**Folding tricopter with a servo-tilted tail rotor**

**Who and why**
- Flying schools and small photo crews fly it daily and repair it themselves. Beginners land hard, so repairs must be quick and the parts cheap.
- Middle price class; 500 a year.

**Flying**
- Carries a 150 g camera on the nose, base 60 × 30 mm.
- At most 1.0 kg ready to fly, without camera.
- 11.1 V battery; 0.13 h of hover at 150 W mean power.
- 8 N thrust per rotor at full power.
- At least 0.5 N m of yaw moment either way in hover, with camera.
- Warns the pilot before the battery is flat.

**Carrying**
- Folds by hand, propellers on and camera off, into a case 650 × 230 × 130 mm inside.
- Once unfolded, no arm has more than 2 mm of sideways play at its rotor. A 10 N sideways push there must not release it.

**Ground**
- Dry weather, grass and dust.
- Any one landing point may take 30 N down and 10 N sideways.
- Everything but the feet stays 10 mm off level ground, at full control too.

**Repair**
- Broken legs, arms and motors are changed with hand tools, without soldering.
- Operators may fit replacement parts of conductive material. Live contacts must stay insulated from them.

**Must fit**
- Operators' motors: 28 mm diameter, 25.5 mm long, M3 holes 16 and 19 mm apart on crossing diagonals; the 3 mm shaft comes out of the mounting face.
- 8-inch propellers, 5 mm bore.
- Battery 105 × 34 × 25 mm.

**Maker**
- General workshop for machining, sheet, plastics, printing and assembly; outside suppliers for castings, mouldings, springs, coatings and electronics.

# The design

**What the brief loads**

- Flying weight with camera: (0.88 + 0.15) kg × 9.81 = 10.1 N, or 3.4 N per rotor. The 0.88 kg is an estimate. Full thrust of 24 N is 2.4 times the weight.
- Full thrust bends an arm with 8 N. A bad landing puts 30 N on one foot and governs the frame's strength.

**1. Swing the front arms, fix the tail**

With 8-inch propellers the open aircraft is 773 mm wide, so a rigid frame cannot enter the case. Plug-off arms would mean three motor leads to part at each arm. I let both front arms swing aft beside the tail boom, leads connected. Folded, it measures 555 × 190 mm, or 504 × 203 mm with the tail propeller turned across, and about 115 mm high.

Two 2 mm plates, 25 mm apart, hold the arms between them. The pivots are 75 mm from the centre and the front rotors 254 mm further out. The tail rotor is 342 mm behind the centre.

**2. A sprung post that wedges**

A 3.9 mm steel post crosses each arm 15 mm from its pivot and drops into notches in both plates. There are two flying positions, with the arms 30° and 60° forward of straight across, and one folded.

- Parallel slots with 0.5 mm of freedom would give 0.5/15 × 254 = 8.5 mm at the rotor. The notches taper 5° a side, so the spring takes up that play. Guide and pivot clearances remain: (0.05 + 0.03)/15 × 254 = 1.4 mm.
- A 10 N push at the rotor becomes 10 × 254/15 = 169 N on the post. The taper turns 15 N of it outward. The 5 N spring and friction hold it while friction exceeds about 0.06.
- Pulling either knob 4.5 mm outward frees the arm. The spring then pushes back with 9 N, and friction raises a one-sided pull to about 16 N. A 20 mm slider keeps the post square when only one knob is pulled.

**3. Laminate for what breaks, metal for what fits**

Plates, legs and booms are phenolic laminate. It insulates, does not screen the receiver's aerial, and routes cheaply. Woven carbon-epoxy is far stiffer but conducts and costs more. Aluminium tube of the same section weighs about twice as much.

The booms are 13.5 mm tubes with a 1 mm wall. Landing, with the 10 N pushing outward along the arm, gives 30 N × 178 mm + 10 N × 63.5 mm = 5.98 N m at the root block's face, and 5.98/114 mm³ = 52 MPa. At the post's slot, just inside the block, only 68 mm³ remain: up to 88 MPa, less what the block takes over before it. Phenolic tube breaks at roughly 60 to 100 MPa, by grade, so no reserve is sure. A further price is flexibility: at 7 GPa, full thrust lifts a front rotor about 8 × 227³/(3 × 7000 × 772) = 6 mm.

The fitted pieces are 6061-T6. A cap with two M3 screws clamps each boom's outer end. It lands on heels after 0.15 mm of squeeze, so the screws cannot go on bending it.

**4. Motor below, propeller above**

The motor's shaft leaves through its mounting face, so motor and propeller lie on opposite sides of the mount. A propeller underneath would strike the legs. The motors hang below, and an adapter carries each propeller 25 mm above the boom axis. Thrust then pulls the motor against its mount.

**5. Tail tilt: 35° each way**

- With the camera on the nose, the tail rotor carries about 3.2 N in hover: 3.2 × sin 35° × 0.342 m = 0.63 N m. One rotor's torque stays unbalanced and takes up to 0.13 × 3.2/8 = 0.05, leaving 0.58 N m. At 25° only 0.41 would remain. That is with the arms 30° forward. At 60° the tail carries about 3.9 N, which leaves 0.7 N m. Straight across it would carry only about 1.6 N and leave 0.3, so the plates have no notches there.
- Mounting the motor straight on the servo would put the thrust's bending on the servo's output. Instead a 3 mm shoulder screw runs in two flanged 3 × 8 × 4 bearings, centred 6.85 mm apart. Full thrust acts 31.5 mm beyond the rear one: 8 × 31.5/6.85 = 37 N on the front bearing and 45 N on the rear. The shaft sees 252/2.65 = 95 MPa.
- The servo sits below, between the tail legs. Two rods join equal 19 mm levers, so the tilt follows the servo 1:1. A single rod would load its shaft sideways.
- Torque: rotor axis and tilt axis cross, so thrust adds none. Starting the tilt needs about 6 × 10⁻⁵ kg m² × 500 rad/s² = 0.03 N m. Pitching at 3 rad/s adds a gyroscopic 2.4 × 10⁻⁵ × 1047 × 3 = 0.08 N m. The servo gives 0.07 N m running and 0.22 N m at stall, so these peaks must stay short.
- At full tilt the propeller passes about 8 mm from the leg screws.

**6. Battery, boards and leads**

- The battery hangs under the bottom plate on two straps. One hand plug disconnects it.
- 2.2 Ah × 11.1 V = 24.4 Wh; using 80 % at 150 W gives 0.13 h.
- Three 20 A speed controllers feed motors that draw 17 A at most. A buzzer sounds from 10.5 V.
- The power board hangs on nylon spacers. A PET sheet covers the tray 4.3 mm below its bare sockets, in case the tray is replaced in conductive material.
- Front motor leads run inside the booms, beside the lock, with a bow between the plates for folding. The tail leads leave their boom underneath and reach the moving motor in a wide loop.

**Making, at 500 aircraft a year**

- Plates, tray, legs, servo plate: routed from 2 mm laminate. A new outline needs no press tool.
- Booms: sawn tube, then slotted.
- Root blocks, tail clamp, mounts, caps, tilt housing, platform, horn: milled 6061-T6, tumbled and, except for the horn, anodised. Casting dies are hard to repay at 500 to 1,500 pieces.
- Lock posts, sliders, pivot sleeves: 42CrMo4 bar, blackened; the sleeves are ground to their running fit.
- Knobs, tail posts, leg spacers and clip spacer: turned 6061-T6. Bearing and platform spacers: turned stainless.
- Lock liners: acetal, turned and milled. Insulating sheet: die-cut film. Pushrods: stainless wire with rolled threads. Lock springs and both circuit boards come from suppliers, to drawing.
- Bought: motors, propellers, adapters, servo, bearings, ball links, speed controllers, receiver, battery, connectors, screws.

**Assembly and service**

1. Build the tilt unit: bearings, spacers, shaft, platform, nut. Clamp in the tail boom, then add legs, servo, rods, motor and tail clamp.
2. Build each front arm. Draw the leads through the empty boom, insert liner, spring and slider, then fit root block and post.
3. Fix the speed controllers, tail and arms to the upturned top plate. Plug in the motors and try their directions.
4. Add the power board, then close with the bottom plate, which already carries tray, sheet and receiver.
5. Fit controller, propellers and battery.

A front leg comes off with three screws. With the battery off, the receiver unplugged and the power plug's cable tie cut, four screws and two knobs release the bottom plate.

**Check against the brief**

| Target | Verdict |
|---|---|
| 150 g camera, 60 × 30 mm base | met: tray front 80 × 39 mm, with keyholes for rubber bands |
| 1.0 kg | 880 g estimated; to be weighed |
| 0.13 h at 150 W | to be tested; no reserve beyond the 20 % left in the pack |
| 8 N per rotor | to be tested |
| Yaw 0.5 N m | met by calculation: about 0.58 with the arms 30° forward, 0.7 at 60° |
| Battery warning | sounds from 10.5 V, but 85 dB, usually rated at 0.1 m, leaves about 45 dB at 10 m, too little beside the rotors; needs a louder sounder or a warning light |
| Folded size, by hand | met: 555 × 190 × about 115 mm, in a case of 650 × 230 × 130 mm |
| 2 mm play | 1.4 mm from nominal clearances; to be tested, as 0.038 mm more at the post or pivot uses up the rest; their tolerances must be set within that |
| 10 N push | to be tested with worn or greasy notches; if friction can fall below 0.06, the taper must be reduced |
| 30 N landing | not shown: up to 88 MPa at the front boom's post slot; needs a thicker wall or a stronger tube, then a test |
| 10 N sideways | to be tested: 0.64 N m, and 0.51 more with the 30 N on one leg plate, twists clamps that hold by friction alone and may slip; their grip has to be worked out, and a pin added if it falls short |
| 10 mm clearance | met: 12 mm under the lower ball link at full tilt |
| Dry weather, dust | bearings shielded, boards and two spare live sockets open; to be tested, once a cover and socket caps are drawn |
| Repair without soldering | met for legs and arms, which part at screws and plugs; missed for the operators' motors, which fit only if they come with long leads and plugs; changing a front motor also means opening the frame and dismantling the lock. The leads need a plug joint beside each motor, so that the long part stays in the boom, with sleeved crimp-on plugs for motors that come with bare leads; room for it clear of the motor's turning bell and the propeller has to be worked out |
| Insulation | met as built: film over the tray, 6 mm or more of air to the bottom plate; the film is stuck down, so each replacement tray must come with its own |
| Motors, propellers, battery | met: M3 holes at 16 and 19 mm round an 8.5 mm shaft hole, 5 mm adapter studs, straps round the 105 × 34 × 25 mm pack |
| Middle price | not costed; parts and labour have to be priced at 500 a year |

The soft booms are the main trade-off. Their vibration with the flight controller running is the first thing to test.

Open points, not yet in the model that follows:

- Motor connections: these hold up release, as operators cannot yet change their own motors as the brief asks.
- Front booms: a thicker wall or a stronger tube for the 30 N landing.
- Battery warning: a louder sounder or a warning light.
- Dust: a cover for the boards and caps for the spare sockets.

design.py (build123d, millimetres) builds the pieces and their assembly, and ends with product, the parts list, where each made piece names the folder of its shop programs. Its other words: bodies: what moves as one, the first standing still; joins: how the copies of a body hold; joints: a tree, each at 0 in the pose drawn; stops: copies that meet at the end of a range; loops: pins that close a linkage; springs: their two ends; cables: drawn only; order: each copy with the way it comes from, and how far; show: about six seconds of the product at work; yearly: how many are made in a year; spec: the ratings, loads, sizes and flows of such a product; drives: what moves each axis; tools: tool points with their payload; balances: it walks, flies, swims or balances. Part 1 of 3:

FILE: design.py
from math import acos, atan, atan2, cos, degrees, hypot, pi, radians, sin, sqrt, tan

from build123d import *


# ---- Layout
BOOM_Z = 63.5  # boom axes above the floor
BOOM_D, BOOM_WALL = 13.5, 1
BORE, SLIT_BORE = BOOM_D + 0.1, BOOM_D + 0.05  # seats under a cap, and in the slit blocks
FRONT_REACH, TAIL_REACH = 250, 265  # boom root to rotor axis
ARM_ANGLE = 30  # front booms, ahead of the cross axis
SHEET, GAP = 2, 25
BOTTOM_Z, TOP_Z = BOOM_Z - GAP / 2 - SHEET, BOOM_Z + GAP / 2  # undersides of the plates
M3_CLEAR, M25_CLEAR, M2_CLEAR = 3.2, 2.7, 2.2
PITCH = {2: 0.4, 2.5: 0.45, 3: 0.5}
LEAD_IN, BUSH_EDGE, THREAD_LEAD = 0.4, 0.2, 0.3

# ---- Centre plates
LOBE_AT, LOBE_R = 75, 30
FRONT_WAIST_R, SIDE_WAIST_R = 140, 105
PIVOT = (LOBE_AT * cos(radians(ARM_ANGLE)), -LOBE_AT * sin(radians(ARM_ANGLE)))
RIM, PIVOT_LAND, WINDOW_R = 9.5, 21, 1.2
STACK_Y, STACK_PITCH, DECK_R = -14, 45, 40  # the round deck under the boards
DECK_SLOT, DECK_SLOT_AT = (10, 3), 32
TIE_SLOT, TIE_SLOT_AT = (5, 2.5), 20.25
TOP_WINDOWS = [(20, 50, -60, -20.5), (20, 47, -9, 21), (6.5, 40, 35, 72)]  # x from, x to, y from, y to
BOTTOM_WINDOWS = [(12, 47, -2, 42), (12, 40, 50, 70)]
BOTTOM_BAY_X, BOTTOM_BAY_Y = 50, -14  # the wide front window: its sides and its rear edge

# ---- Arm lock
LOCK_AT, LOCK_TRAVEL = 15, 4.5
LOCK_NOTCHES = (-60, -30, 90)  # from the cross axis, aft positive: forward, Y, folded; none straight across, where the tail carries too little for yaw
TRACK_W, POST_D, POST_L = 4.4, 3.9, GAP + 2 * SHEET + 0.4
NOTCH_TAPER, NOTCH_SPARE = 5, 0.6  # degrees a side; depth to spare under the seated post, for scatter and wear
POST_THREAD, POST_THREAD_L, RELIEF = 3, 6, (2.3, 1.2)
KNOB_D, KNOB_H, KNOB_EDGE, KNOB_THREAD_L = 7, 12.5, 0.6, 7.5
PIVOT_HOLE, PIVOT_PLAY, SLEEVE_THREAD_L = 5.5, 0.03, 7
SLIDER_D, SLIDER_L, SLIDER_TAIL, SLIDER_HOLE = 5.5, 20, 8, POST_D + 0.02  # it keeps the post square when only one knob is pulled
SLIDER_SCREW, SLIDER_THREAD_L = (2.5, 6), 6.5  # the set screw in its tail holds the post
SPRING_D, SPRING_WIRE, SPRING_COILS, SPRING_FREE, SPRING_FITTED = 5.2, 0.6, 14, 24, 18  # 5 N on the seated post, 9 N on the pulled one
LINER_D, LINER_BORE, LINER_END, COLLAR_D, COLLAR_T = 11.3, SLIDER_D + 0.1, 2, BOOM_D - 0.1, 0.8
FLUTE_W, FLUTE_AT = 2.5, (4.15, 2)  # the leads' ways along the liner: beside and above its axis

# ---- Root block, from its pivot
BOSS_D, BOSS_H, ROOT_PLAY = 9, 0.8, 0.1  # the block runs on the plates by a boss at each end of its pivot hole
ROOT_BACK, ROOT_FRONT, ROOT_W, ROOT_H = -5, 27, 18, GAP - 2 * BOSS_H - ROOT_PLAY
BOOM_ROOT, LEAD_BORE, MOUTH_R = 4, 11.5, 1.5
ROOT_WINDOW, ROOT_WINDOW_AT = (14, 8, 2.2), 14
SLIT = 1.5
GUIDE_W = POST_D + 0.05  # the post's slot on top
JAW_ROOT, JAW_GAP = 5, POST_D + 0.3  # its slot in the underside, which parts the jaws; the pinch screw narrows it
JAW_RELIEF_L, JAW_RELIEF_W = 8, POST_D + 0.6  # toward the screw, where the jaws close most, it is wider, so that the pulled post stays free
ROOT_SCREW = (23.5, -9.2)
LINER_AT, SLIDER_AT = BOOM_ROOT - COLLAR_T, LOCK_AT - SLIDER_TAIL
SPRING_AT = SLIDER_AT + SLIDER_L
LINER_DEPTH = SPRING_AT + SPRING_FITTED - LINER_AT
LINER_L = LINER_DEPTH + LINER_END

# ---- Tail clamp, from the tail screws
TAIL_SCREW_X, TAIL_SCREW_Y = 14.5, 82
TAIL_CLAMP_L, WING_W, WING_T, TOWER_W, TOWER_SHORT = 17, 37, 10, 19, 0.3
TAIL_BOOM_ROOT = -5
TAIL_CLAMP_SCREW = (5.5, -9.5)
SPACER_D, TAIL_POST_L = 5.5, GAP - WING_T

# ---- Tray
TRAY_BACK, TRAY_NECK_Y, TRAY_SHOULDER_Y, TRAY_FRONT = -2, -55, -72, -111
TRAY_NECK_W, TRAY_W, TRAY_CORNER, TRAY_WAIST_R = 50, 80, 11, 19
TRAY_SCREW_X, TRAY_SCREW_Y, TRAY_SPARE_Y, TRAY_BACK_R = 19, -51, -62, 3
TRAY_REAR_SCREW_Y = -7.5  # under the power board's centre hole, away from all that is live
PRESS_NUT_D, PRESS_NUT_H, PRESS_NUT_SHANK, PRESS_NUT_HOLE = 5.6, 1.5, 4.3, 4.2  # M2.5 broaching nut
GUARD_L, GUARD_T, GUARD_HOLE = 44, 0.5, 5  # insulating sheet between tray and power board
TRAY_WINDOWS = [(27, 10, 0, -18), (27, 10, 0, -37.5), (27, 10, 0, -57), (12, 7.5, 7.5, -70.5), (23, 8.5, 15, -84.5), (23, 8.5, 15, -96.5)]  # width, length, x, y
KEYHOLE, KEYHOLE_MOUTH, KEYHOLE_IN, KEYHOLE_FRONT_X = (5.5, 4), 2.6, 4, 6.5

# ---- Boom-end clamps, from their inner end; the same in both mounts and the tilt housing
CLAMP_L, CLAMP_W, CLAMP_T, ARCH_R, ARCH_BLEND = 18, 32, 5, 9, 3
SEAT_L, LEAD_BORE_L = CLAMP_L - 1, CLAMP_L + 1  # the boom stops on a shoulder
CAP_L, CAP_W, CAP_GAP = 17.5, 31.5, 0.5
CAP_SQUEEZE = 0.15  # the cap is drawn so much further once it touches the boom
CAP_HEEL_W, CAP_HEEL_GAP = 1.5, BORE - BOOM_D + CAP_SQUEEZE  # then its heels land, and the screws bend the arches no further
CLAMP_SCREW_Y, COUNTERBORE = 12, (6, 2)
ARCH_SLOT, ARCH_SLOT_Y = (14, 5), 3.75
LEG_SCREW_Z, LEG_THREAD_L, LEG_SPACER_THREAD_L = 2.5, 6.8, 11
FRONT_LEG_SCREWS, TAIL_LEG_SCREWS = (3.5, 14.5), (3.5, 24.5)

# ---- Motor faces
FACE_R, FACE_T, SHAFT_HOLE = 16, 2.5, 8.5
MOTOR_HOLES = [(16, -45), (25, -45), (19, 45)]  # spacing, direction
COUNTERSINK, SPOT_D = 6.72, 8  # ISO 10642 M3; room above the head
RIB_W, RIB_BLEND, DISH_R = 3, 2, 3.2
MOUNT_AXIS, MOUNT_RIB_END, MOUNT_WINDOW_END, MOUNT_WINDOW_R = 45, 32, 32.5, 6
FRONT_BOOM_L = FRONT_REACH - MOUNT_AXIS + SEAT_L

# ---- Tilt unit, from the housing's inner end
HOUSING_L, HOUSING_SIDE_L, HOUSING_END_W, HOUSING_CORNER = 37.5, 28.5, 19, 3
HOUSING_WINDOW_W, HOUSING_WINDOW_R = 14, 2.1
BEARING_D, BEARING_W, FLANGE_D, FLANGE_T, SHAFT_D = 8, 4, 9.5, 0.9, 3  # F693ZZ
SHAFT_L, SHAFT_PLAIN_L = 25, 19  # bearings and platform sit on the plain shank
BEARING_SEAT, RING_D, RING_BORE, PLATFORM_BORE, BEARING_LEAD_IN = BEARING_D - 0.01, 5, 3.1, 3.05, 0.3
PLATFORM_AT, PLATFORM_ROOT_L, TAIL_AXIS = 40, 8, 68
PLATFORM_W, PLATFORM_CORNER, PLATFORM_KEEL, PLATFORM_RIB_END, PLATFORM_RIB_W = 23, 2.5, 4, 25, 2
NUT_WINDOW = (7.5, 13, 2.6)
REAR_BEARING_AT = HOUSING_L + 0.05  # its flange stands just clear, so that the nut loads the spacer and not the balls
BEARING_SPACER_L = REAR_BEARING_AT - HOUSING_SIDE_L - 2 * (BEARING_W - FLANGE_T)
PLATFORM_SPACER_L = PLATFORM_AT - REAR_BEARING_AT - FLANGE_T
TAIL_BOOM_L = TAIL_REACH - TAIL_AXIS + SEAT_L
LEAD_HOLE, LEAD_HOLE_AT = (14, 7), -44
TILT = 35  # set in the controller: the upper ball links swivel 38 degrees, the servo 45

# ---- Linkage and servo
LINK_X, LEVER, DROP = 43.5, 19, 36.5  # plane of the rods; radius of both levers; servo axis under the tilt axis
BALL_D, EYE_D, EYE_T, LINK_L, LINK_D, LINK_GRIP = 4.8, 8.4, 3, 12.5, 3.8, 5
RACE_W, BALL_FLAT, STUD_THREAD_L, STUD_SHOULDER = 2.2, 1.7, 4, PLATFORM_W / 2 - LEVER
ROD_D, ROD_THREAD, ROD_PITCH, ROD_THREAD_L = 1.5, 1.6, 0.35, 8
ROD_L = DROP - 2 * (LINK_L - LINK_GRIP)
HORN_T, HORN_AT, HORN_HUB_R, HORN_TIP_R, HORN_ROOT, HORN_BORE = 2, 38.5, 8, 2.8, (6, 5), 7
HORN_SCREW_AT, HORN_PIN_AT, HORN_PIN_D, HORN_BLEND, TAPPING_CLEAR, TAPPING_PILOT = 13, 5.7, 1.2, 2, 2.3, 1.7
SERVO_PLATE_AT, SERVO_PLATE_TOP, CAGE_BOTTOM = 24, -6, -48.5
TAB_Z, TAB_L, TAB_SLOT = (-17, -37.5), 9.8, (12, 2.1)
SERVO_L, SERVO_W, SERVO_OFFSET, SERVO_HOLES, SERVO_PLAY = 23, 12, 5.5, 28, 0.6  # micro servo; its middle lies SERVO_OFFSET above the output
SERVO_DEPTH, SERVO_TOP, SERVO_SEAMS, EAR_T, EAR_L = 18.5, 7.5, (-10.5, -1), 1.5, 32
ARM_T, ARM_L = 2, 33

# ---- Legs, from the clamp's inner end and the boom axis
TOE, TOE_R = (-3.7, -BOOM_Z + 1.4), 1.4
SHIN_R, CALF_R = 330, 95
LEG_KNEE_Z, CROSS_BOLT = -6, (3, -44.5)
LEG_WINDOW_TOP, LEG_WINDOW_X, LEG_WINDOW_TIP = -5, (4, 13.5), (4.5, -38.5, 2.2)
HEEL, HEEL_R = (4.5, -51.5), 8
CAGE_WINDOWS = [[(17.3, -5), (20.7, -5), (20.7, -24.5), (15.3, -23)], [(13.7, -29.5), (20.7, -31), (20.7, -43.5), (8, -46.5)]]
CLIP_SPACER_L, CLIP_T, CLIP_W, CLIP_REACH, CLIP_LEAN, SLEEVING_D = 17, 0.8, 10, 12, 20, 5.8

# ---- Motor and propeller, from the motor's face
MOTOR_D, MOTOR_L, MOTOR_BASE_T, MOTOR_SHAFT_D, MOTOR_SHAFT_OUT = 27.8, 25.5, 4.5, 3, 14
ADAPTER_AT, PROP_AT = 4.5, 25  # so high that the tilted tail propeller passes well over the leg screws
PROP_HUB_D, PROP_HUB_H, STUD_D, STUD_TOP = 13, 7, 5, PROP_AT + 15
ADAPTER_D, SET_SCREW_Z, SHAFT_FLAT = 11, 8.5, 1.3
PROP_D, PROP_PITCH = 203.2, 114.3  # 8 x 4.5 inches
BLADE = [(4, 8, 3.4), (18, 14.5, 2.8), (32, 20, 2.3), (46, 22.5, 2), (60, 22.5, 1.7), (74, 20, 1.4), (88, 15, 1.1), (PROP_D / 2, 6, 0.7)]  # radius, chord, thickness
AEROFOIL = [[(0, 0), (0.08, 0.42), (0.3, 0.75), (0.65, 0.55), (1, -0.1)], [(0, 0), (0.08, -0.25), (0.3, -0.25), (0.65, -0.15), (1, -0.1)]]  # back and face, in chords and thicknesses

# ---- Electrics
BOARD_T, BOARD_R, CONTROLLER_W, POWER_BOARD_W, POWER_BOARD_HOLE = 1.6, 1, 51, 51, 13
UPPER_SPACER_L, LOWER_SPACER_L = 10, 12
PIN_PITCH, PIN_HOLE, HEADER_H, PLUG_H = 2.54, 1, 2.5, 14  # 0.1 inch headers and servo plugs
OUTPUTS_AT, INPUTS_AT, ISP_AT, BUZZER_AT = (-21, 4), (21, 0), (21.5, 12.5), (-16, -22.5)
SENSE_AT, SENSE_PADS_AT = (17, -22), (13.5, 23)  # the battery monitor's header on the controller, and its pads on the power board
BUZZER_D, BUZZER_H, BUZZER_PLACE = 12, 9.5, (-12, -45)  # under the top plate
DISPLAY, DISPLAY_AT, DISPLAY_PINS, DISPLAY_PIN_Y = (34, 23.5), (0, 4.5), 8, 10
SOCKET_D, SOCKET_L, SOCKET_AT, SOCKET_SIDE, BULLET_D, BULLET_GRIP = 4.6, 14, 19, 3.5, 3.5, 4  # 3.5 mm bullet connectors
SOCKET_BARE_L, SOCKET_SLEEVE_D = 7, 5.2
BATTERY_PADS = {"plus": (12, -12), "minus": (12, 12)}  # on the board, which hangs face down
ESC, TAPE_T, TAIL_ESC_Y, TAIL_TIE_Y = (36, 18, 8), 1, 37, 45
PHASE_PIN, PHASE_GRIP, PHASE_PITCH = (2, 6), (3, 5), 5.5  # 2 mm bullet connectors
RECEIVER, RECEIVER_AT, AERIAL_AT, AERIAL_L = (34, 20, 9), (-6, 50), (-10, 6), 31  # quarter wave at 2.4 GHz
BATTERY, BATTERY_Y, BATTERY_PAD, BATTERY_PAD_Y = (34, 105, 25), -8, (30, 9, 6), (-50, 27)
STRAP_W, STRAP_T, FRONT_STRAP_Y, REAR_STRAP_Y = 16, 1, -35, 21
XT60, XT60_MALE_L, XT60_PITCH, XT60_AFT = (8, 16, 16), 12, 7.2, 6  # it hangs so many degrees aft of the right waist
TIE_W, TIE_T, BOOM_TIE_AT = 2.5, 1, -25

LOW = (Align.CENTER, Align.CENTER, Align.MIN)
HIGH = (Align.CENTER, Align.CENTER, Align.MAX)
SIDES = (1, -1)


def polar(r, angle, about=(0, 0)):
    return (about[0] + r * cos(radians(angle)), about[1] + r * sin(radians(angle)))


def mirrored(points):
    return [(side * x, y) for x, y in points for side in SIDES]


STACK_HOLES = [(x * STACK_PITCH / 2, y * STACK_PITCH / 2) for x in SIDES for y in SIDES]
TRAY_SCREWS = [*mirrored([(TRAY_SCREW_X, TRAY_SCREW_Y)]), (0, TRAY_REAR_SCREW_Y)]
TAIL_SCREWS = mirrored([(TAIL_SCREW_X, TAIL_SCREW_Y)])
CLAMP_SCREWS = [(CLAMP_L / 2, side * CLAMP_SCREW_Y) for side in SIDES]
SERVO_SCREWS = [(0, -DROP + SERVO_OFFSET + side * SERVO_HOLES / 2) for side in SIDES]
LOCK_IN, LOCK_OUT = LOCK_AT - NOTCH_SPARE, LOCK_AT + LOCK_TRAVEL
LOCK_MID = (LOCK_IN + LOCK_OUT) / 2
PLATFORM_AXIS = TAIL_AXIS - PLATFORM_AT


def motor_holes(x, spacings=(16, 19, 25)):
    return [polar(side * spacing / 2, angle, (x, 0)) for spacing, angle in MOTOR_HOLES if spacing in spacings for side in SIDES]


def header_pins(columns, rows, at=(0, 0), pitch=PIN_PITCH):
    return [(at[0] + (c - (columns - 1) / 2) * pitch, at[1] + (r - (rows - 1) / 2) * pitch) for r in range(rows) for c in range(columns)]


def tapped(plane, points, d, depth):
    """Blind tapped holes that enter along -z of the plane; the drill runs three pitches deeper."""
    core, drilled = (d - PITCH[d]) / 2, depth + 3 * PITCH[d]
    with Locations(plane), Locations(*points):
        Cylinder(d / 2, depth, align=HIGH, mode=Mode.SUBTRACT)
        Cylinder(core, drilled, align=HIGH, mode=Mode.SUBTRACT)
        with Locations((0, 0, -drilled)):
            Cone(0, core, core * tan(radians(20)), align=HIGH, mode=Mode.SUBTRACT)


def side_plane(y):
    """A face at y that looks outward; on it, x runs along the boom and y is the height times -sign(y)."""
    return Plane((0, y, 0), x_dir=(1, 0, 0), z_dir=(0, 1 if y > 0 else -1, 0))




def waist_centre(a, b, radius):
    """Of the hollow arc that touches the lobes at a and b."""
    middle = (Vector(a) + Vector(b)) / 2
    return middle + middle.normalized() * sqrt((radius + LOBE_R) ** 2 - (Vector(a) - middle).length ** 2)


def lobed_outline(inset=0):
    """Three round lobes joined by tangent hollow arcs."""
    lobes = [Vector(PIVOT), Vector(0, LOBE_AT), Vector(-PIVOT[0], PIVOT[1])]
    waists = []
    for a, b, radius in zip(lobes, lobes[1:] + lobes[:1], (SIDE_WAIST_R, SIDE_WAIST_R, FRONT_WAIST_R)):
        centre = waist_centre(a, b, radius)
        waists.append([centre + (p - centre).normalized() * (radius + inset) for p in (a, (a + b) / 2, b)])
    with BuildSketch() as sketch:
        with BuildLine():
            for k, lobe in enumerate(lobes):
                ThreePointArc(waists[k - 1][2], lobe + lobe.normalized() * (LOBE_R - inset), waists[k][0])
                ThreePointArc(*waists[k])
        make_face()
    return sketch.sketch


def plate_window(x0, x1, y0, y1, deck=False):
    """A window that keeps clear of the rim, the pivot lands and, in the top plate, the deck."""
    with BuildSketch() as sketch:
        with Locations((x0, y0)):
            Rectangle(x1 - x0, y1 - y0, align=Align.MIN)
        add(lobed_outline(RIM), mode=Mode.INTERSECT)
        with Locations(*mirrored([PIVOT])):
            Circle(PIVOT_LAND, mode=Mode.SUBTRACT)
        if deck:
            with Locations((0, STACK_Y)):
                Circle(DECK_R, mode=Mode.SUBTRACT)
        offset(amount=-WINDOW_R)
        offset(amount=WINDOW_R)
    return sketch.sketch


def lock_notch():
    """Along x from the pivot: its flanks taper, so that the spring wedges the post tight between them."""
    ends = [((x, 0), POST_D / 2 + (x - LOCK_AT) * sin(radians(NOTCH_TAPER))) for x in (LOCK_IN, LOCK_OUT - 0.3)]
    (near_left, near_right), (far_left, far_right) = [[polar(r, side * (90 + NOTCH_TAPER), centre) for side in SIDES] for centre, r in ends]
    with BuildSketch() as sketch:
        with BuildLine():
            flank = Line(near_right, far_right)
            TangentArc(far_right, far_left, tangent=flank % 1)
            flank = Line(far_left, near_left)
            TangentArc(near_left, near_right, tangent=flank % 1)
        make_face()
    return sketch.sketch


def lock_track():
    """The lock post's arc round the right pivot, with a notch at each position."""
    notch = lock_notch()
    with BuildSketch() as sketch:
        with BuildLine(mode=Mode.PRIVATE) as path:
            CenterArc(PIVOT, LOCK_OUT, LOCK_NOTCHES[0], LOCK_NOTCHES[-1] - LOCK_NOTCHES[0])
        SlotArc(path.edges()[0], TRACK_W)
        with Locations(*[Location(PIVOT, angle) for angle in LOCK_NOTCHES]):
            add(notch)
    return sketch.sketch


def centre_plate_profile(windows):
    with BuildSketch() as sketch:
        add(lobed_outline())
        for opening in (lock_track(), *windows):
            add([opening, opening.mirror(Plane.YZ)], mode=Mode.SUBTRACT)
    return sketch.sketch


def top_plate_profile():
    with BuildSketch() as sketch:
        add(centre_plate_profile([plate_window(*bounds, deck=True) for bounds in TOP_WINDOWS]))
        with Locations((0, STACK_Y)):
            with PolarLocations(DECK_SLOT_AT, 4):
                SlotOverall(*DECK_SLOT, mode=Mode.SUBTRACT)
            with GridLocations(0, 2 * TIE_SLOT_AT, 1, 2):
                SlotOverall(*TIE_SLOT, mode=Mode.SUBTRACT)
    return sketch.sketch


def bottom_plate_profile():
    return centre_plate_profile([plate_window(-BOTTOM_BAY_X, BOTTOM_BAY_X, -LOBE_AT, BOTTOM_BAY_Y), *(plate_window(*bounds) for bounds in BOTTOM_WINDOWS)])


def tray_profile():
    with BuildSketch() as sketch:
        with BuildLine():
            Polyline((0, TRAY_BACK), (TRAY_NECK_W / 2, TRAY_BACK), (TRAY_NECK_W / 2, TRAY_NECK_Y))
            RadiusArc((TRAY_NECK_W / 2, TRAY_NECK_Y), (TRAY_W / 2, TRAY_SHOULDER_Y), -TRAY_WAIST_R)
            Polyline((TRAY_W / 2, TRAY_SHOULDER_Y), (TRAY_W / 2, TRAY_FRONT), (0, TRAY_FRONT))
            mirror(about=Plane.YZ)
        make_face()
        fillet(sketch.vertices().group_by(Axis.Y)[0].filter_by(lambda v: abs(v.X) > 1), TRAY_CORNER)
        fillet(sketch.vertices().group_by(Axis.Y)[-1].filter_by(lambda v: abs(v.X) > 1), TRAY_BACK_R)
        for width, length, x, y in TRAY_WINDOWS:
            with Locations(*{(x, y), (-x, y)}):
                RectangleRounded(width, length, 2.5, mode=Mode.SUBTRACT)
        beside = [Location((side * (TRAY_W / 2 - KEYHOLE_IN), row[3]), side * 90) for row in TRAY_WINDOWS[-2:] for side in SIDES]
        ahead = [Location((side * KEYHOLE_FRONT_X, TRAY_FRONT + KEYHOLE_IN)) for side in SIDES]
        with Locations(*beside, *ahead):  # keyholes for rubber bands
            RectangleRounded(*KEYHOLE, 1.2, mode=Mode.SUBTRACT)
            Rectangle(KEYHOLE_MOUTH, 2 * KEYHOLE_IN, align=(Align.CENTER, Align.MAX), mode=Mode.SUBTRACT)
    return sketch.sketch


def leg_window():
    x, z, r = LEG_WINDOW_TIP
    left, right = [(edge, LEG_WINDOW_TOP) for edge in LEG_WINDOW_X]
    with BuildSketch() as sketch:
        with BuildLine():
            Line(left, right)
            RadiusArc(right, polar(r, -20, (x, z)), CALF_R)
            RadiusArc(polar(r, -20, (x, z)), polar(r, 175, (x, z)), r)
            RadiusArc(polar(r, 175, (x, z)), left, -SHIN_R)
        make_face()
        fillet(sketch.vertices().group_by(Axis.Y)[-1], WINDOW_R)
    return sketch.sketch


def leg_profile(width, back):
    """A leg plate: straight top, hollow shin, round toe. back draws its rear edge from the top down to the toe."""
    shin, sole = polar(TOE_R, 170, TOE), polar(TOE_R, -35, TOE)
    with BuildSketch() as sketch:
        with BuildLine():
            Polyline((0, LEG_KNEE_Z), (0, CLAMP_T), (width, CLAMP_T))
            back(sole)
            ThreePointArc(sole, polar(TOE_R, -90, TOE), shin)
            RadiusArc(shin, (0, LEG_KNEE_Z), -SHIN_R)
        make_face()
        add(leg_window(), mode=Mode.SUBTRACT)
    return sketch.sketch


def front_leg_profile():
    def back(sole):
        Line((CLAMP_L, CLAMP_T), (CLAMP_L, LEG_KNEE_Z))
        TangentArc((CLAMP_L, LEG_KNEE_Z), sole, tangent=(0, -1))

    return leg_profile(CLAMP_L, back)


def tail_leg_profile():
    def back(sole):
        Line((HOUSING_SIDE_L, CLAMP_T), (HOUSING_SIDE_L, CAGE_BOTTOM))
        FilletPolyline((HOUSING_SIDE_L, CAGE_BOTTOM), HEEL, sole, radius=HEEL_R)

    with BuildSketch() as sketch:
        add(leg_profile(HOUSING_SIDE_L, back))
        for corners in CAGE_WINDOWS:
            with BuildLine():
                FilletPolyline(*corners, radius=WINDOW_R, close=True)
            make_face(mode=Mode.SUBTRACT)
        with Locations(*[(SERVO_PLATE_AT + SHEET / 2, z) for z in TAB_Z]):
            SlotOverall(*TAB_SLOT, rotation=90, mode=Mode.SUBTRACT)
    return sketch.sketch


def servo_plate_profile():
    relief = 1.1  # round reliefs let the legs seat in the routed corners
    window = (SERVO_W + SERVO_PLAY, SERVO_L + SERVO_PLAY)
    with BuildSketch() as sketch:
        with Locations((0, SERVO_PLATE_TOP)):
            Rectangle(CLAMP_W, SERVO_PLATE_TOP - CAGE_BOTTOM, align=(Align.CENTER, Align.MAX))
        with Locations(*[(0, z) for z in TAB_Z]):
            Rectangle(CLAMP_W + 2 * SHEET, TAB_L)
            with GridLocations(CLAMP_W, TAB_L + 2 * relief, 2, 2):
                Circle(relief, mode=Mode.SUBTRACT)
        with Locations((0, -DROP + SERVO_OFFSET)):
            RectangleRounded(*window, WINDOW_R, mode=Mode.SUBTRACT)
    return sketch.sketch


# Drilled holes of each routed plate, by diameter
PLATE_HOLES = {
    "Top plate": {M25_CLEAR: mirrored([PIVOT]), M3_CLEAR: TAIL_SCREWS + [(x, y + STACK_Y) for x, y in STACK_HOLES]},
    "Bottom plate": {M25_CLEAR: mirrored([PIVOT]), M3_CLEAR: TAIL_SCREWS, PRESS_NUT_HOLE: TRAY_SCREWS},
    "Tray": {M25_CLEAR: TRAY_SCREWS + mirrored([(TRAY_SCREW_X, TRAY_SPARE_Y)])},
    "Front leg": {M3_CLEAR: [(x, LEG_SCREW_Z) for x in FRONT_LEG_SCREWS] + [CROSS_BOLT]},
    "Tail leg": {M3_CLEAR: [(x, LEG_SCREW_Z) for x in TAIL_LEG_SCREWS] + [CROSS_BOLT]},
    "Servo plate": {TAPPING_PILOT: SERVO_SCREWS},
}


def routed(profile, holes):
    with BuildPart() as plate:
        extrude(profile, SHEET, dir=(0, 0, 1))
        for d, points in holes.items():
            with Locations(*points):
                Hole(d / 2)
    return plate.part


def make_top_plate():
    return routed(top_plate_profile(), PLATE_HOLES["Top plate"])


def make_bottom_plate():
    return routed(bottom_plate_profile(), PLATE_HOLES["Bottom plate"])


def make_tray():
    return routed(tray_profile(), PLATE_HOLES["Tray"])


def make_front_leg():
    return routed(front_leg_profile(), PLATE_HOLES["Front leg"])


def make_tail_leg():
    return routed(tail_leg_profile(), PLATE_HOLES["Tail leg"])


def make_servo_plate():
    return routed(servo_plate_profile(), PLATE_HOLES["Servo plate"])


def make_insulating_sheet():
    """Clear film, stuck on the tray; its rear edge lies at y = 0."""
    with BuildPart() as sheet:
        with BuildSketch():
            RectangleRounded(TRAY_NECK_W, GUARD_L, TRAY_BACK_R, align=(Align.CENTER, Align.MAX))
            with Locations((0, TRAY_REAR_SCREW_Y - TRAY_BACK)):
                Circle(GUARD_HOLE / 2, mode=Mode.SUBTRACT)
        extrude(amount=GUARD_T)
    return sheet.part


def slot(x, length, width):
    with BuildSketch() as sketch:
        with Locations((x, 0)):
            SlotOverall(length, width)
    return sketch.sketch


def boom_section():
    with BuildSketch(Plane.YZ) as sketch:
        Circle(BOOM_D / 2)
        Circle(BOOM_D / 2 - BOOM_WALL, mode=Mode.SUBTRACT)
    return sketch.sketch


def post_way(start):
    """Room for the lock post in a piece that begins so far from the pivot."""
    return slot(LOCK_MID - start, LOCK_OUT - LOCK_IN + POST_D + 1, POST_D + 0.5)


def boom_lead_hole():
    return slot(TAIL_REACH - TAIL_AXIS + LEAD_HOLE_AT, *LEAD_HOLE)


def make_front_boom():
    with BuildPart() as boom:
        extrude(boom_section(), FRONT_BOOM_L)
        extrude(post_way(BOOM_ROOT), BOOM_D, both=True, mode=Mode.SUBTRACT)
    return boom.part


def make_tail_boom():
    with BuildPart() as boom:
        extrude(boom_section(), TAIL_BOOM_L)
        extrude(boom_lead_hole(), -BOOM_D, mode=Mode.SUBTRACT)
    return boom.part


# ======== Milled aluminium pieces; x runs outward along the boom, z = 0 is its axis


def clamp_section(width=CLAMP_W, floor=0):
    """Across the boom: two flat wings and the arch between them."""
    with BuildSketch() as sketch:
        Circle(ARCH_R)
        Rectangle(width, 2 * CLAMP_T)
        split(bisect_by=Plane.XZ.offset(-floor), keep=Keep.BOTTOM)
        fillet(sketch.vertices().filter_by(lambda v: abs(v.X) < ARCH_R and abs(v.Y - CLAMP_T) < 0.01), ARCH_BLEND)
    return Plane.YZ * sketch.sketch


def arch_slots():
    with BuildSketch() as sketch:
        with Locations(*[(CLAMP_L / 2, side * ARCH_SLOT_Y) for side in SIDES]):
            SlotOverall(*ARCH_SLOT)
    return sketch.sketch


def boom_seat(start, length):
    """The boom's bore along +x, with a lead-in at its mouth."""
    with Locations(Plane.YZ.offset(start)):
        Cylinder(BORE / 2, length, align=LOW, mode=Mode.SUBTRACT)
        Cone(BORE / 2 + LEAD_IN, BORE / 2, LEAD_IN, align=LOW, mode=Mode.SUBTRACT)


def clamp_features(leg_screws):
    """What mounts and housing share: seat, lightening slots, clamp screws and the legs' threads."""
    boom_seat(0, SEAT_L)
    with Locations(Plane.YZ):
        Cylinder(LEAD_BORE / 2, LEAD_BORE_L, align=LOW, mode=Mode.SUBTRACT)
    extrude(arch_slots(), ARCH_R, mode=Mode.SUBTRACT)
    with Locations(Plane.XY.offset(CLAMP_T)), Locations(*CLAMP_SCREWS):
        CounterBoreHole(M3_CLEAR / 2, COUNTERBORE[0] / 2, COUNTERBORE[1])
    for side in SIDES:
        tapped(side_plane(side * CLAMP_W / 2), [(x, -side * LEG_SCREW_Z) for x in leg_screws], 3, LEG_THREAD_L)


def motor_face_holes(x):
    with Locations(Plane.XY.offset(FACE_T)):
        with Locations((x, 0)):
            Hole(SHAFT_HOLE / 2)
        with Locations(*motor_holes(x)):
            Cylinder(M3_CLEAR / 2, FACE_T, align=HIGH, mode=Mode.SUBTRACT)
            add(turned((0, -COUNTERSINK / 2), (SPOT_D / 2, (SPOT_D - COUNTERSINK) / 2), (SPOT_D / 2, CLAMP_T), (0, CLAMP_T)), mode=Mode.SUBTRACT)


def dish_outline(start, end, half_start, half_end):
    """The hollow between a motor face's two ribs."""
    with BuildSketch() as sketch:
        Polygon((start, -half_start), (end, -half_end), (end, half_end), (start, half_start), align=None)
        fillet(sketch.vertices(), DISH_R)
    return sketch.sketch


def dish(outline):
    with BuildPart() as hollow:
        extrude(Pos(0, 0, FACE_T) * outline, CLAMP_T)
        fillet(hollow.edges().group_by(Axis.Z)[0], RIB_BLEND)
    return hollow.part


def rib_slope(start, end, tip):
    """From the side: what lies above the sloping ribs and the motor face."""
    with BuildSketch(Plane.XZ) as sketch:
        Polygon((start, CLAMP_T), (end, FACE_T), (tip, FACE_T), (tip, CLAMP_T), align=None)
    return sketch.sketch


def mount_outline():
    with BuildSketch() as sketch:
        Rectangle(MOUNT_AXIS, CLAMP_W, align=(Align.MIN, Align.CENTER))
        with Locations((MOUNT_AXIS, 0)):
            Circle(FACE_R)
    return sketch.sketch


def mount_dish():
    return dish_outline(CLAMP_L, MOUNT_AXIS, FACE_R - RIB_W, FACE_R - RIB_W)


def mount_window():
    with BuildSketch() as sketch:
        with Locations((CLAMP_L, 0)):
            Rectangle(MOUNT_WINDOW_END - CLAMP_L, BORE, align=(Align.MIN, Align.CENTER))
        fillet(sketch.vertices().group_by(Axis.X)[-1], MOUNT_WINDOW_R)
        fillet(sketch.vertices().group_by(Axis.X)[0], HOUSING_WINDOW_R)
    return sketch.sketch


def make_motor_mount():
    with BuildPart() as mount:
        extrude(mount_outline(), CLAMP_T)
        extrude(clamp_section(), CLAMP_L)
        extrude(rib_slope(CLAMP_L, MOUNT_RIB_END, MOUNT_AXIS + FACE_R), FACE_R, both=True, mode=Mode.SUBTRACT)
        add(dish(mount_dish()), mode=Mode.SUBTRACT)
        extrude(mount_window(), CLAMP_T, mode=Mode.SUBTRACT)
        clamp_features(FRONT_LEG_SCREWS)
        motor_face_holes(MOUNT_AXIS)
    return mount.part


def make_clamp_cap():
    start = (CLAMP_L - CAP_L) / 2
    with BuildPart() as cap:
        extrude(Pos(start, 0) * clamp_section(CAP_W, CAP_HEEL_GAP), CAP_L)
        Box(CLAMP_L, CAP_W - 2 * CAP_HEEL_W, CAP_GAP, align=(Align.MIN, Align.CENTER, Align.MIN), mode=Mode.SUBTRACT)
        boom_seat(start, CAP_L)
        with Locations(*CLAMP_SCREWS):
            Hole(3 / 2)
    return cap.part


def housing_outline():
    with BuildSketch() as sketch:
        half = [(0, CLAMP_W / 2), (HOUSING_SIDE_L, CLAMP_W / 2), (HOUSING_L, HOUSING_END_W / 2)]
        Polygon(*[(x, -y) for x, y in half], *half[::-1], align=None)
        fillet(sketch.vertices().group_by(Axis.X)[-1], HOUSING_CORNER)
    return sketch.sketch


def housing_window():
    with BuildSketch() as sketch:
        with Locations((CLAMP_L, 0)):
            RectangleRounded(HOUSING_SIDE_L - CLAMP_L, HOUSING_WINDOW_W, HOUSING_WINDOW_R, align=(Align.MIN, Align.CENTER))
    return sketch.sketch


def make_tilt_housing():
    with BuildPart() as housing:
        extrude(housing_outline(), CLAMP_T, both=True)
        Box(CLAMP_L, CLAMP_W, CLAMP_T, align=(Align.MIN, Align.CENTER, Align.MAX), mode=Mode.SUBTRACT)
        extrude(clamp_section(), CLAMP_L)
        extrude(housing_window(), CLAMP_T, both=True, mode=Mode.SUBTRACT)
        clamp_features(TAIL_LEG_SCREWS)
        with Locations(Plane.XZ), Locations((TAIL_LEG_SCREWS[-1], LEG_SCREW_Z)):  # the rear threads run out in the window
            Hole(3 / 2)
        with Locations(Plane.YZ.offset(HOUSING_L), -Plane.YZ.offset(HOUSING_SIDE_L)):
            CounterSinkHole(BEARING_SEAT / 2, BEARING_SEAT / 2 + BEARING_LEAD_IN, HOUSING_L - HOUSING_SIDE_L, 90)
    return housing.part


def platform_flare():
    """Where the tangent from the root's rear corner meets the round end."""
    dx, dy = PLATFORM_ROOT_L - PLATFORM_AXIS, PLATFORM_W / 2
    return polar(FACE_R, degrees(atan2(dy, dx) - acos(FACE_R / hypot(dx, dy))), (PLATFORM_AXIS, 0))


def platform_outline():
    half = [(0, PLATFORM_W / 2), (PLATFORM_ROOT_L, PLATFORM_W / 2), platform_flare()]
    with BuildSketch() as sketch:
        with BuildLine():
            Polyline(*half[::-1], *[(x, -y) for x, y in half])
            ThreePointArc((half[-1][0], -half[-1][1]), (PLATFORM_AXIS + FACE_R, 0), half[-1])
        make_face()
        fillet(sketch.vertices().group_by(Axis.X)[0], PLATFORM_CORNER)
        fillet(sketch.vertices().filter_by(lambda v: abs(v.X - PLATFORM_ROOT_L) < 0.01), HEEL_R)
    return sketch.sketch


def platform_edge(x):
    """Half the platform's width along its flare."""
    far, wide = platform_flare()
    return PLATFORM_W / 2 + (wide - PLATFORM_W / 2) * (x - PLATFORM_ROOT_L) / (far - PLATFORM_ROOT_L)


def platform_dish():
    ends = PLATFORM_ROOT_L, PLATFORM_AXIS + DISH_R
    return dish_outline(*ends, *(platform_edge(x) - PLATFORM_RIB_W for x in ends))


def nut_window():
    with BuildSketch() as sketch:
        with Locations((PLATFORM_ROOT_L, 0)):
            RectangleRounded(*NUT_WINDOW, align=(Align.MIN, Align.CENTER))
    return sketch.sketch


def make_tilt_platform():
    tip = PLATFORM_AXIS + FACE_R
    with BuildPart() as platform:
        extrude(Pos(0, 0, -PLATFORM_KEEL) * platform_outline(), PLATFORM_KEEL + CLAMP_T, dir=(0, 0, 1))
        with Locations((PLATFORM_ROOT_L, 0)):
            Box(tip, 2 * FACE_R, PLATFORM_KEEL, align=(Align.MIN, Align.CENTER, Align.MAX), mode=Mode.SUBTRACT)
        extrude(rib_slope(PLATFORM_ROOT_L, PLATFORM_RIB_END, tip), FACE_R, both=True, mode=Mode.SUBTRACT)
        add(dish(platform_dish()), mode=Mode.SUBTRACT)
        extrude(nut_window(), CLAMP_T, mode=Mode.SUBTRACT)
        motor_face_holes(PLATFORM_AXIS)
        with Locations(-Plane.YZ):
            CounterSinkHole(PLATFORM_BORE / 2, PLATFORM_BORE / 2 + BEARING_LEAD_IN, PLATFORM_ROOT_L, 90)
        for side in SIDES:
            tapped(side_plane(side * PLATFORM_W / 2), [(LINK_X - PLATFORM_AT, 0)], 2, STUD_THREAD_L + 1)
    return platform.part


def stepped_seat(front, root, back):
    """A boom's seat from the front face to its shoulder, and the leads' way on through the block to a rounded mouth."""
    with Locations(Plane.YZ.offset(front)):
        CounterSinkHole(SLIT_BORE / 2, SLIT_BORE / 2 + LEAD_IN, front - root, 90)
        Cylinder(LEAD_BORE / 2, front - back, align=HIGH, mode=Mode.SUBTRACT)
    fillet(edges().filter_by(GeomType.CIRCLE).filter_by_position(Axis.X, back - 0.01, back + 0.01), MOUTH_R)


def pinch_screw(at, width):
    """M2.5 across a slit: clear on the +y side, tapped on the other."""
    with Locations(Plane.XZ), Locations(at):
        Cylinder(M25_CLEAR / 2, width / 2, align=HIGH, mode=Mode.SUBTRACT)
        Cylinder(2.5 / 2, width / 2, align=LOW, mode=Mode.SUBTRACT)


def root_window():
    with BuildSketch(Plane.XZ) as sketch:
        with Locations((ROOT_WINDOW_AT, 0)):
            RectangleRounded(*ROOT_WINDOW)
    return sketch.sketch


def root_post_slot(side):
    """Both guide the seated post, so that both plates share its load; the one below also parts the jaws."""
    if side > 0:
        return slot(LOCK_MID, LOCK_OUT - LOCK_IN + GUIDE_W, GUIDE_W)
    with BuildSketch() as sketch:
        add(slot((JAW_ROOT + LOCK_OUT) / 2, LOCK_OUT - JAW_ROOT, JAW_GAP))
        add(slot(LOCK_OUT + (JAW_GAP - JAW_RELIEF_L) / 2, JAW_RELIEF_L, JAW_RELIEF_W))
    return sketch.sketch


def make_root_block():
    with BuildPart() as block:
        with Locations((ROOT_BACK, 0)):
            Box(ROOT_FRONT - ROOT_BACK, ROOT_W, ROOT_H, align=(Align.MIN, Align.CENTER, Align.CENTER))
        Cylinder(BOSS_D / 2, ROOT_H + 2 * BOSS_H)
        stepped_seat(ROOT_FRONT, LINER_AT, ROOT_BACK)
        extrude(root_window(), ROOT_W, both=True, mode=Mode.SUBTRACT)
        for side in SIDES:
            extrude(root_post_slot(side), side * ROOT_H, mode=Mode.SUBTRACT)
        with Locations((LOCK_MID, 0)):
            Box(ROOT_FRONT, SLIT, ROOT_H, align=(Align.MIN, Align.CENTER, Align.MAX), mode=Mode.SUBTRACT)
        with Locations((0, 0, ROOT_H / 2 + BOSS_H)):
            CounterSinkHole(PIVOT_HOLE / 2, PIVOT_HOLE / 2 + LEAD_IN, counter_sink_angle=90)
        pinch_screw(ROOT_SCREW, ROOT_W)
    return block.part


def tail_clamp_section():
    with BuildSketch(Plane.YZ) as sketch:
        with Locations((0, GAP / 2)):
            Rectangle(WING_W, WING_T, align=(Align.CENTER, Align.MAX))
            Rectangle(TOWER_W, GAP - TOWER_SHORT, align=(Align.CENTER, Align.MAX))
    return sketch.sketch


def make_tail_clamp():
    with BuildPart() as clamp:
        extrude(tail_clamp_section(), TAIL_CLAMP_L / 2, both=True)
        stepped_seat(TAIL_CLAMP_L / 2, TAIL_BOOM_ROOT, -TAIL_CLAMP_L / 2)
        Box(TAIL_CLAMP_L, SLIT, GAP, align=HIGH, mode=Mode.SUBTRACT)
        with Locations(*[(0, side * TAIL_SCREW_X) for side in SIDES]):
            Hole(M3_CLEAR / 2)
        pinch_screw(TAIL_CLAMP_SCREW, TOWER_W)
    return clamp.part


def horn_outline():
    x, y = HORN_ROOT
    with BuildSketch() as sketch:
        Circle(HORN_HUB_R)
        with PolarLocations(0, 2):
            Polygon((x, -y), (LEVER, -HORN_TIP_R), (LEVER, HORN_TIP_R), (x, y), align=None)
        with PolarLocations(LEVER, 2):
            Circle(HORN_TIP_R)
        fillet(sketch.vertices().filter_by(lambda v: x < abs(v.X) < HORN_HUB_R), HORN_BLEND)
    return sketch.sketch


def make_horn():
    with BuildPart() as horn:
        extrude(horn_outline(), HORN_T)
        Hole(HORN_BORE / 2)
        with PolarLocations(HORN_PIN_AT, 4):
            Hole(HORN_PIN_D / 2)
        with PolarLocations(HORN_SCREW_AT, 2):
            Hole(TAPPING_CLEAR / 2)
        with PolarLocations(LEVER, 2):
            Hole(2 / 2)
    return horn.part


# ======== Turned pieces; z is their axis


def turned(*profile):
    """A solid of revolution from (radius, z) corners."""
    with BuildPart() as piece:
        with BuildSketch(Plane.XZ):
            with BuildLine():
                Polyline(*profile, close=True)
            make_face()
        revolve(axis=Axis.Z)
    return piece.part


def bush(d, bore, length, edge=BUSH_EDGE):
    with BuildPart() as piece:
        Cylinder(d / 2, length, align=LOW)
        if edge:
            chamfer(piece.edges().filter_by(GeomType.CIRCLE), edge)
        Hole(bore / 2)
    return piece.part


def standoff(d, length, thread_d, thread_l):
    """A round bar about the origin, tapped from both ends."""
    with BuildPart() as bar:
        Cylinder(d / 2, length)
        chamfer(bar.edges().filter_by(GeomType.CIRCLE), BUSH_EDGE)
        for side in SIDES:
            tapped(Plane((0, 0, side * length / 2), z_dir=(0, 0, side)), [(0, 0)], thread_d, thread_l)
    return bar.part


def make_leg_spacer():
    return standoff(SPACER_D, CLAMP_W, 3, LEG_SPACER_THREAD_L)


def make_tail_post():
    return bush(SPACER_D, 3, TAIL_POST_L)


def make_clip_spacer():
    return bush(SPACER_D, M3_CLEAR, CLIP_SPACER_L)


def make_pivot_sleeve():
    return standoff(PIVOT_HOLE - PIVOT_PLAY, GAP, 2.5, SLEEVE_THREAD_L)


def make_bearing_spacer():
    return bush(RING_D, RING_BORE, BEARING_SPACER_L)


def make_platform_spacer():
    return bush(RING_D, RING_BORE, PLATFORM_SPACER_L)


def make_lock_post():
    shoulder, r, neck = POST_L / 2, POST_THREAD / 2, RELIEF[0] / 2
    tip = shoulder + POST_THREAD_L
    half = [(POST_D / 2, shoulder - BUSH_EDGE), (POST_D / 2 - BUSH_EDGE, shoulder), (neck, shoulder), (neck, shoulder + RELIEF[1]), (r, shoulder + RELIEF[1]), (r, tip - THREAD_LEAD), (r - THREAD_LEAD, tip), (0, tip)]
    return turned(*[(x, -z) for x, z in half[::-1]], *half)


def make_knob():
    with BuildPart() as knob:
        Cylinder(KNOB_D / 2, KNOB_H, align=LOW)
        chamfer(knob.edges().group_by(Axis.Z)[-1], KNOB_EDGE)
        chamfer(knob.edges().group_by(Axis.Z)[0], BUSH_EDGE)
        tapped(Plane((0, 0, 0), z_dir=(0, 0, -1)), [(0, 0)], POST_THREAD, KNOB_THREAD_L)
    return knob.part


def make_pushrod():
    with BuildPart() as pushrod:
        Cylinder(ROD_D / 2, ROD_L)
        chamfer(pushrod.edges().filter_by(GeomType.CIRCLE), THREAD_LEAD)
    return pushrod.part


def make_lock_slider():
    with BuildPart() as slider:
        Cylinder(SLIDER_D / 2, SLIDER_L, align=LOW)
        chamfer(slider.edges().filter_by(GeomType.CIRCLE), THREAD_LEAD)
        tapped(Plane((0, 0, 0), z_dir=(0, 0, -1)), [(0, 0)], SLIDER_SCREW[0], SLIDER_THREAD_L)
        with Locations(Plane.YZ), Locations((0, SLIDER_TAIL)):
            Hole(SLIDER_HOLE / 2)
    return slider.part


def liner_post_way():
    return Plane.ZY * post_way(LINER_AT)

def make_lock_liner():
    """It guides the slider, seats the spring and keeps the motor's leads off both. Its collar lies between the boom's end and the block's shoulder."""
    r, bore, (beside, above) = LINER_D / 2, LINER_BORE / 2, FLUTE_AT
    with BuildPart() as liner:
        add(turned((bore + THREAD_LEAD, 0), (COLLAR_D / 2, 0), (COLLAR_D / 2, COLLAR_T), (r, COLLAR_T), (r, LINER_L - LEAD_IN), (r - LEAD_IN, LINER_L), (0, LINER_L),
                   (0, LINER_DEPTH), (bore, LINER_DEPTH), (bore, THREAD_LEAD)))
        extrude(liner_post_way(), LINER_D, both=True, mode=Mode.SUBTRACT)
        with BuildSketch(), GridLocations(2 * above, 2 * beside + LINER_D, 2, 2):
            SlotCenterToCenter(LINER_D, FLUTE_W, rotation=90)
        extrude(amount=LINER_L, mode=Mode.SUBTRACT)
    return liner.part


def make_lock_spring():
    return bush(SPRING_D, SPRING_D - 2 * SPRING_WIRE, SPRING_FITTED, 0)


# ======== Circuit boards, bare

CONTROLLER_PINS = header_pins(3, 8, OUTPUTS_AT) + header_pins(3, 5, INPUTS_AT) + header_pins(2, 3, ISP_AT) + header_pins(2, 1, BUZZER_AT) + header_pins(1, 2, SENSE_AT) + header_pins(DISPLAY_PINS, 1, (DISPLAY_AT[0], DISPLAY_AT[1] + DISPLAY_PIN_Y))
BATTERY_PAD_HOLE = 2.6


def bare_board(width, holes):
    with BuildPart() as board:
        with BuildSketch():
            RectangleRounded(width, width, BOARD_R)
            for d, points in {M3_CLEAR: STACK_HOLES, **holes}.items():
                with Locations(*points):
                    Circle(d / 2, mode=Mode.SUBTRACT)
        extrude(amount=BOARD_T)
    return board.part


def make_controller_board():
    return bare_board(CONTROLLER_W, {PIN_HOLE: CONTROLLER_PINS})


def make_power_board():
    return bare_board(POWER_BOARD_W, {POWER_BOARD_HOLE: [(0, 0)], BATTERY_PAD_HOLE: list(BATTERY_PADS.values()), PIN_HOLE: header_pins(2, 1, SENSE_PADS_AT)})


# ======== Bought parts


def screw(d, length, head, key=0):
    """head: (radius, z) corners from the shank out and up to the top; key: its hexagon socket, or 0 for a cross recess."""
    top = head[-1][1]
    with BuildPart() as piece:
        add(turned((0, -length), (0.38 * d, -length), (d / 2, 0.12 * d - length), *head, (0, top)))
        with BuildSketch(Plane.XY.offset(top)):
            if key:
                RegularPolygon(key / 2, 6, major_radius=False)
            else:
                Rectangle(d, d / 4)
                Rectangle(d / 4, d)
        extrude(amount=-0.4 * d, mode=Mode.SUBTRACT)
    return piece.part


def cap_screw(d, length):
    head, key = {2.5: (4.5, 2), 3: (5.5, 2.5)}[d]  # ISO 4762
    return screw(d, length, [(d / 2, 0), (head / 2, 0), (head / 2, 0.9 * d), (head / 2 - 0.1 * d, d)], key)


def button_screw(length):
    return screw(3, length, [(1.5, 0), (2.85, 0), (2.85, 0.25), (2.6, 0.7), (2, 1.25), (1.2, 1.65)], 2)  # ISO 7380 M3


def countersunk_screw(length):
    return screw(3, length, [(1.5, 1.5 - COUNTERSINK / 2), (COUNTERSINK / 2, 0)], 2)  # ISO 10642 M3


def pan_screw(d, length):
    head, high = {2: (4, 1.6), 2.2: (4.2, 1.8), 3: (5.6, 2.4)}[d]  # ISO 7045
    return screw(d, length, [(d / 2, 0), (head / 2, 0), (head / 2, 0.45 * high), (0.42 * head, 0.8 * high), (0.29 * head, high)])


def make_tilt_nut():
    d, flats, high, collar = SHAFT_D, 5.5, 2.4, 4  # ISO 10511 M3
    with BuildPart() as nut:
        with BuildSketch():
            RegularPolygon(flats / 2, 6, major_radius=False)
        extrude(amount=high)
        with Locations((0, 0, high)):
            Cone(0.47 * flats, 0.4 * flats, collar - high, align=LOW)
        Hole(d / 2)
    return nut.part


def make_press_nut():
    """Its body stands on z = 0, its knurled shank lies below, in the plate."""
    body, shank, bore = PRESS_NUT_D / 2, PRESS_NUT_SHANK / 2, 2.5 / 2
    return turned((bore, -PRESS_NUT_H), (shank, -PRESS_NUT_H), (shank, 0), (body, 0), (body, PRESS_NUT_H - LEAD_IN), (body - LEAD_IN, PRESS_NUT_H), (bore, PRESS_NUT_H))


def nylon_spacer(length, stud=0):
    """M3 hexagon spacer, tapped at z = 0; at its other end a stud, or tapped through."""
    with BuildPart() as spacer:
        with BuildSketch():
            RegularPolygon(5.5 / 2, 6, major_radius=False)
        extrude(amount=length)
        if stud:
            Cylinder(3 / 2, length + stud, align=LOW)
        Cylinder(3 / 2, 7 if stud else length, align=LOW, mode=Mode.SUBTRACT)
    return spacer.part


def make_bearing_outer():
    r, w, ring = BEARING_D / 2, BEARING_W - FLANGE_T, BEARING_D / 2 - 0.6
    return turned((2.25, 0.3 - FLANGE_T), (ring, 0.3 - FLANGE_T), (ring, -FLANGE_T), (FLANGE_D / 2, -FLANGE_T), (FLANGE_D / 2, 0), (r, 0), (r, w - 0.15), (r - 0.15, w), (ring, w), (ring, w - 0.3), (2.25, w - 0.3))


def make_bearing_inner():
    return turned((SHAFT_D / 2, -FLANGE_T), (2.15, -FLANGE_T), (2.15, BEARING_W - FLANGE_T), (SHAFT_D / 2, BEARING_W - FLANGE_T))


def make_ball_link():
    """Its eye lies round z, its shank points along +x."""
    with BuildPart() as link:
        Cylinder(EYE_D / 2, EYE_T)
        fillet(link.edges().filter_by(GeomType.CIRCLE), 0.7)
        add(turned((0, 3), (1.3, 3), (LINK_D / 2, 6.5), (LINK_D / 2, LINK_L), (ROD_THREAD / 2, LINK_L), (ROD_THREAD / 2, 6), (0, 6)), rotation=(0, 90, 0))
        Sphere(BALL_D / 2 + 0.02, mode=Mode.SUBTRACT)
        for side in SIDES:
            add(turned((0, side * RACE_W / 2), (2, side * RACE_W / 2), (3.2, side * EYE_T / 2), (0, side * EYE_T / 2)), mode=Mode.SUBTRACT)
    return link.part


def make_ball_stud():
    """The ball lies at the origin, the thread points along -z."""
    with BuildPart() as stud:
        Sphere(BALL_D / 2)
        add(turned((0, 0), (1, 0), (1, -2.8), (1.7, -4.2), (1.7, STUD_SHOULDER), (1, STUD_SHOULDER), (1, STUD_SHOULDER - STUD_THREAD_L), (0, STUD_SHOULDER - STUD_THREAD_L)))
        split(bisect_by=Plane.XY.offset(2), keep=Keep.BOTTOM)
        with BuildSketch(Plane.XY.offset(2)):
            RegularPolygon(1.5 / 2, 6, major_radius=False)
        extrude(amount=-1.5, mode=Mode.SUBTRACT)
    return stud.part


def make_link_ball():
    with BuildPart() as ball:
        Sphere(BALL_D / 2)
        Cylinder(1.7, LINK_X - HORN_AT - HORN_T, align=HIGH)
        split(bisect_by=Plane.XY.offset(BALL_FLAT), keep=Keep.BOTTOM)
        Hole(2.05 / 2)
    return ball.part


def servo_shell(z0, z1):
    """A slice of the servo's case: z is the output axis, z = 0 the seat of its ears."""
    with BuildPart() as shell:
        with BuildSketch(Plane.XY.offset(z0)), Locations((SERVO_OFFSET, 0)):
            RectangleRounded(SERVO_L, SERVO_W, 1)
        extrude(amount=z1 - z0)
    return shell.part


SERVO_LEAD_Z = -12.5


def make_servo_base():
    with BuildPart() as base:
        add(servo_shell(-SERVO_DEPTH, SERVO_SEAMS[0]))
        chamfer(base.edges().group_by(Axis.Z)[0], 0.5)
    return base.part


def make_servo_case():
    return servo_shell(*SERVO_SEAMS)


def make_servo_grommet():
    with BuildPart() as grommet:
        with Locations((SERVO_OFFSET - SERVO_L / 2, 0, SERVO_LEAD_Z)):
            Box(1.5, 6, 3.5, align=(Align.MAX, Align.CENTER, Align.CENTER))
        fillet(grommet.edges().filter_by(Axis.X), 0.8)
    return grommet.part


def make_servo_gear_case():
    with BuildPart() as case:
        add(servo_shell(SERVO_SEAMS[1], SERVO_TOP))
        chamfer(case.edges().group_by(Axis.Z)[-1], 0.5)
        with BuildSketch(), Locations((SERVO_OFFSET, 0)):
            RectangleRounded(EAR_L, SERVO_W, 1)
            with GridLocations(SERVO_HOLES, 0, 2, 1):
                Circle(TAPPING_CLEAR / 2, mode=Mode.SUBTRACT)
            with GridLocations(SERVO_HOLES + 1, SERVO_W - 4, 2, 2):
                Circle(0.8, mode=Mode.SUBTRACT)
        extrude(amount=EAR_T)
        with Locations((0, 0, SERVO_TOP)):
            Cylinder(4.2, 1, align=LOW)
            Cylinder(2.45, 8, mode=Mode.SUBTRACT)
    return case.part


ARM_TOP = HORN_AT - SERVO_PLATE_AT - SHEET
SPLINE_TOP = ARM_TOP - 1


def make_servo_output():
    return turned((0, SERVO_TOP - 3.95), (2.4, SERVO_TOP - 3.95), (2.4, SPLINE_TOP), (1, SPLINE_TOP), (1, SPLINE_TOP - 4), (0, SPLINE_TOP - 4))


def make_servo_arm():
    with BuildPart() as arm:
        with BuildSketch(Plane.XY.offset(ARM_TOP)):
            SlotOverall(ARM_L, 5.5, rotation=90)
            with PolarLocations(HORN_SCREW_AT, 2, 90):
                Circle(TAPPING_PILOT / 2, mode=Mode.SUBTRACT)
        extrude(amount=-ARM_T)
        with Locations((0, 0, ARM_TOP)):
            Cylinder(3.7, ARM_TOP - SERVO_TOP - 1.3, align=HIGH)
            Cylinder(HORN_BORE / 2 - 0.05, 0.8, align=LOW)  # centres the horn
        Cylinder(2.4, SPLINE_TOP, align=LOW, mode=Mode.SUBTRACT)
        Hole(M2_CLEAR / 2)
    return arm.part


def make_cable_clip():
    """A P-clip: its ears lie round z, its loop CLIP_REACH along +y."""
    r = SLEEVING_D / 2 + 0.1
    with BuildPart() as clip:
        with BuildSketch(Plane.YZ):
            with Locations((CLIP_REACH, r + CLIP_T)):
                Circle(r + CLIP_T)
            Rectangle(CLIP_REACH, 2 * CLIP_T, align=Align.MIN)
            with Locations((CLIP_REACH, r + CLIP_T)):
                Circle(r, mode=Mode.SUBTRACT)
        extrude(amount=CLIP_W / 2, both=True)
        Cylinder(CLIP_W / 2, 2 * CLIP_T, align=LOW)
        Hole(M3_CLEAR / 2)
    return clip.part


# The outrunner hangs below z = 0, its face; its leads leave toward +x
STATOR_Z, STATOR_D, TUBE_D, TUBE_L = (-18, -8), 22, 10, 19.5
MOTOR_LEAD = (17, -2.4)


def make_motor_base():
    with BuildPart() as base:
        Cylinder(MOTOR_D / 2, MOTOR_BASE_T, align=HIGH)
        chamfer(base.edges().group_by(Axis.Z)[-1], 1)
        Cylinder(TUBE_D / 2, TUBE_L, align=HIGH)
        with Locations((0, 0, MOTOR_LEAD[1])):
            Box(MOTOR_LEAD[0], 7.5, 4, align=(Align.MIN, Align.CENTER, Align.CENTER))
        Hole(8 / 2)
        with Locations(*motor_holes(0, (16, 19))):
            Hole(3 / 2)
        with PolarLocations(9.5, 3, 90, 270):
            Hole(2)
    return base.part


def make_motor_stator():
    with BuildPart() as stator:
        with BuildSketch(Plane.XY.offset(STATOR_Z[0])):
            Circle(STATOR_D / 2)
            Circle(STATOR_D / 2 - 0.8, mode=Mode.SUBTRACT)
            with PolarLocations(STATOR_D / 2, 12, 15):
                Rectangle(4, 1.2, mode=Mode.SUBTRACT)
            with PolarLocations(8, 12):
                Rectangle(5, 1.6)
            Circle(6.2)
            Circle(TUBE_D / 2, mode=Mode.SUBTRACT)
        extrude(amount=STATOR_Z[1] - STATOR_Z[0])
        with BuildSketch(Plane.YZ.offset(6.4), mode=Mode.PRIVATE) as turn, Locations((0, sum(STATOR_Z) / 2)):
            SlotOverall(14, 3.2, rotation=90)
        winding = extrude(turn.sketch, 3.6, mode=Mode.PRIVATE)
        with PolarLocations(0, 12):
            add(winding)
    return stator.part


def make_motor_bearing():
    return bush(8, MOTOR_SHAFT_D + 0.02, 4, 0.15)  # 693ZZ
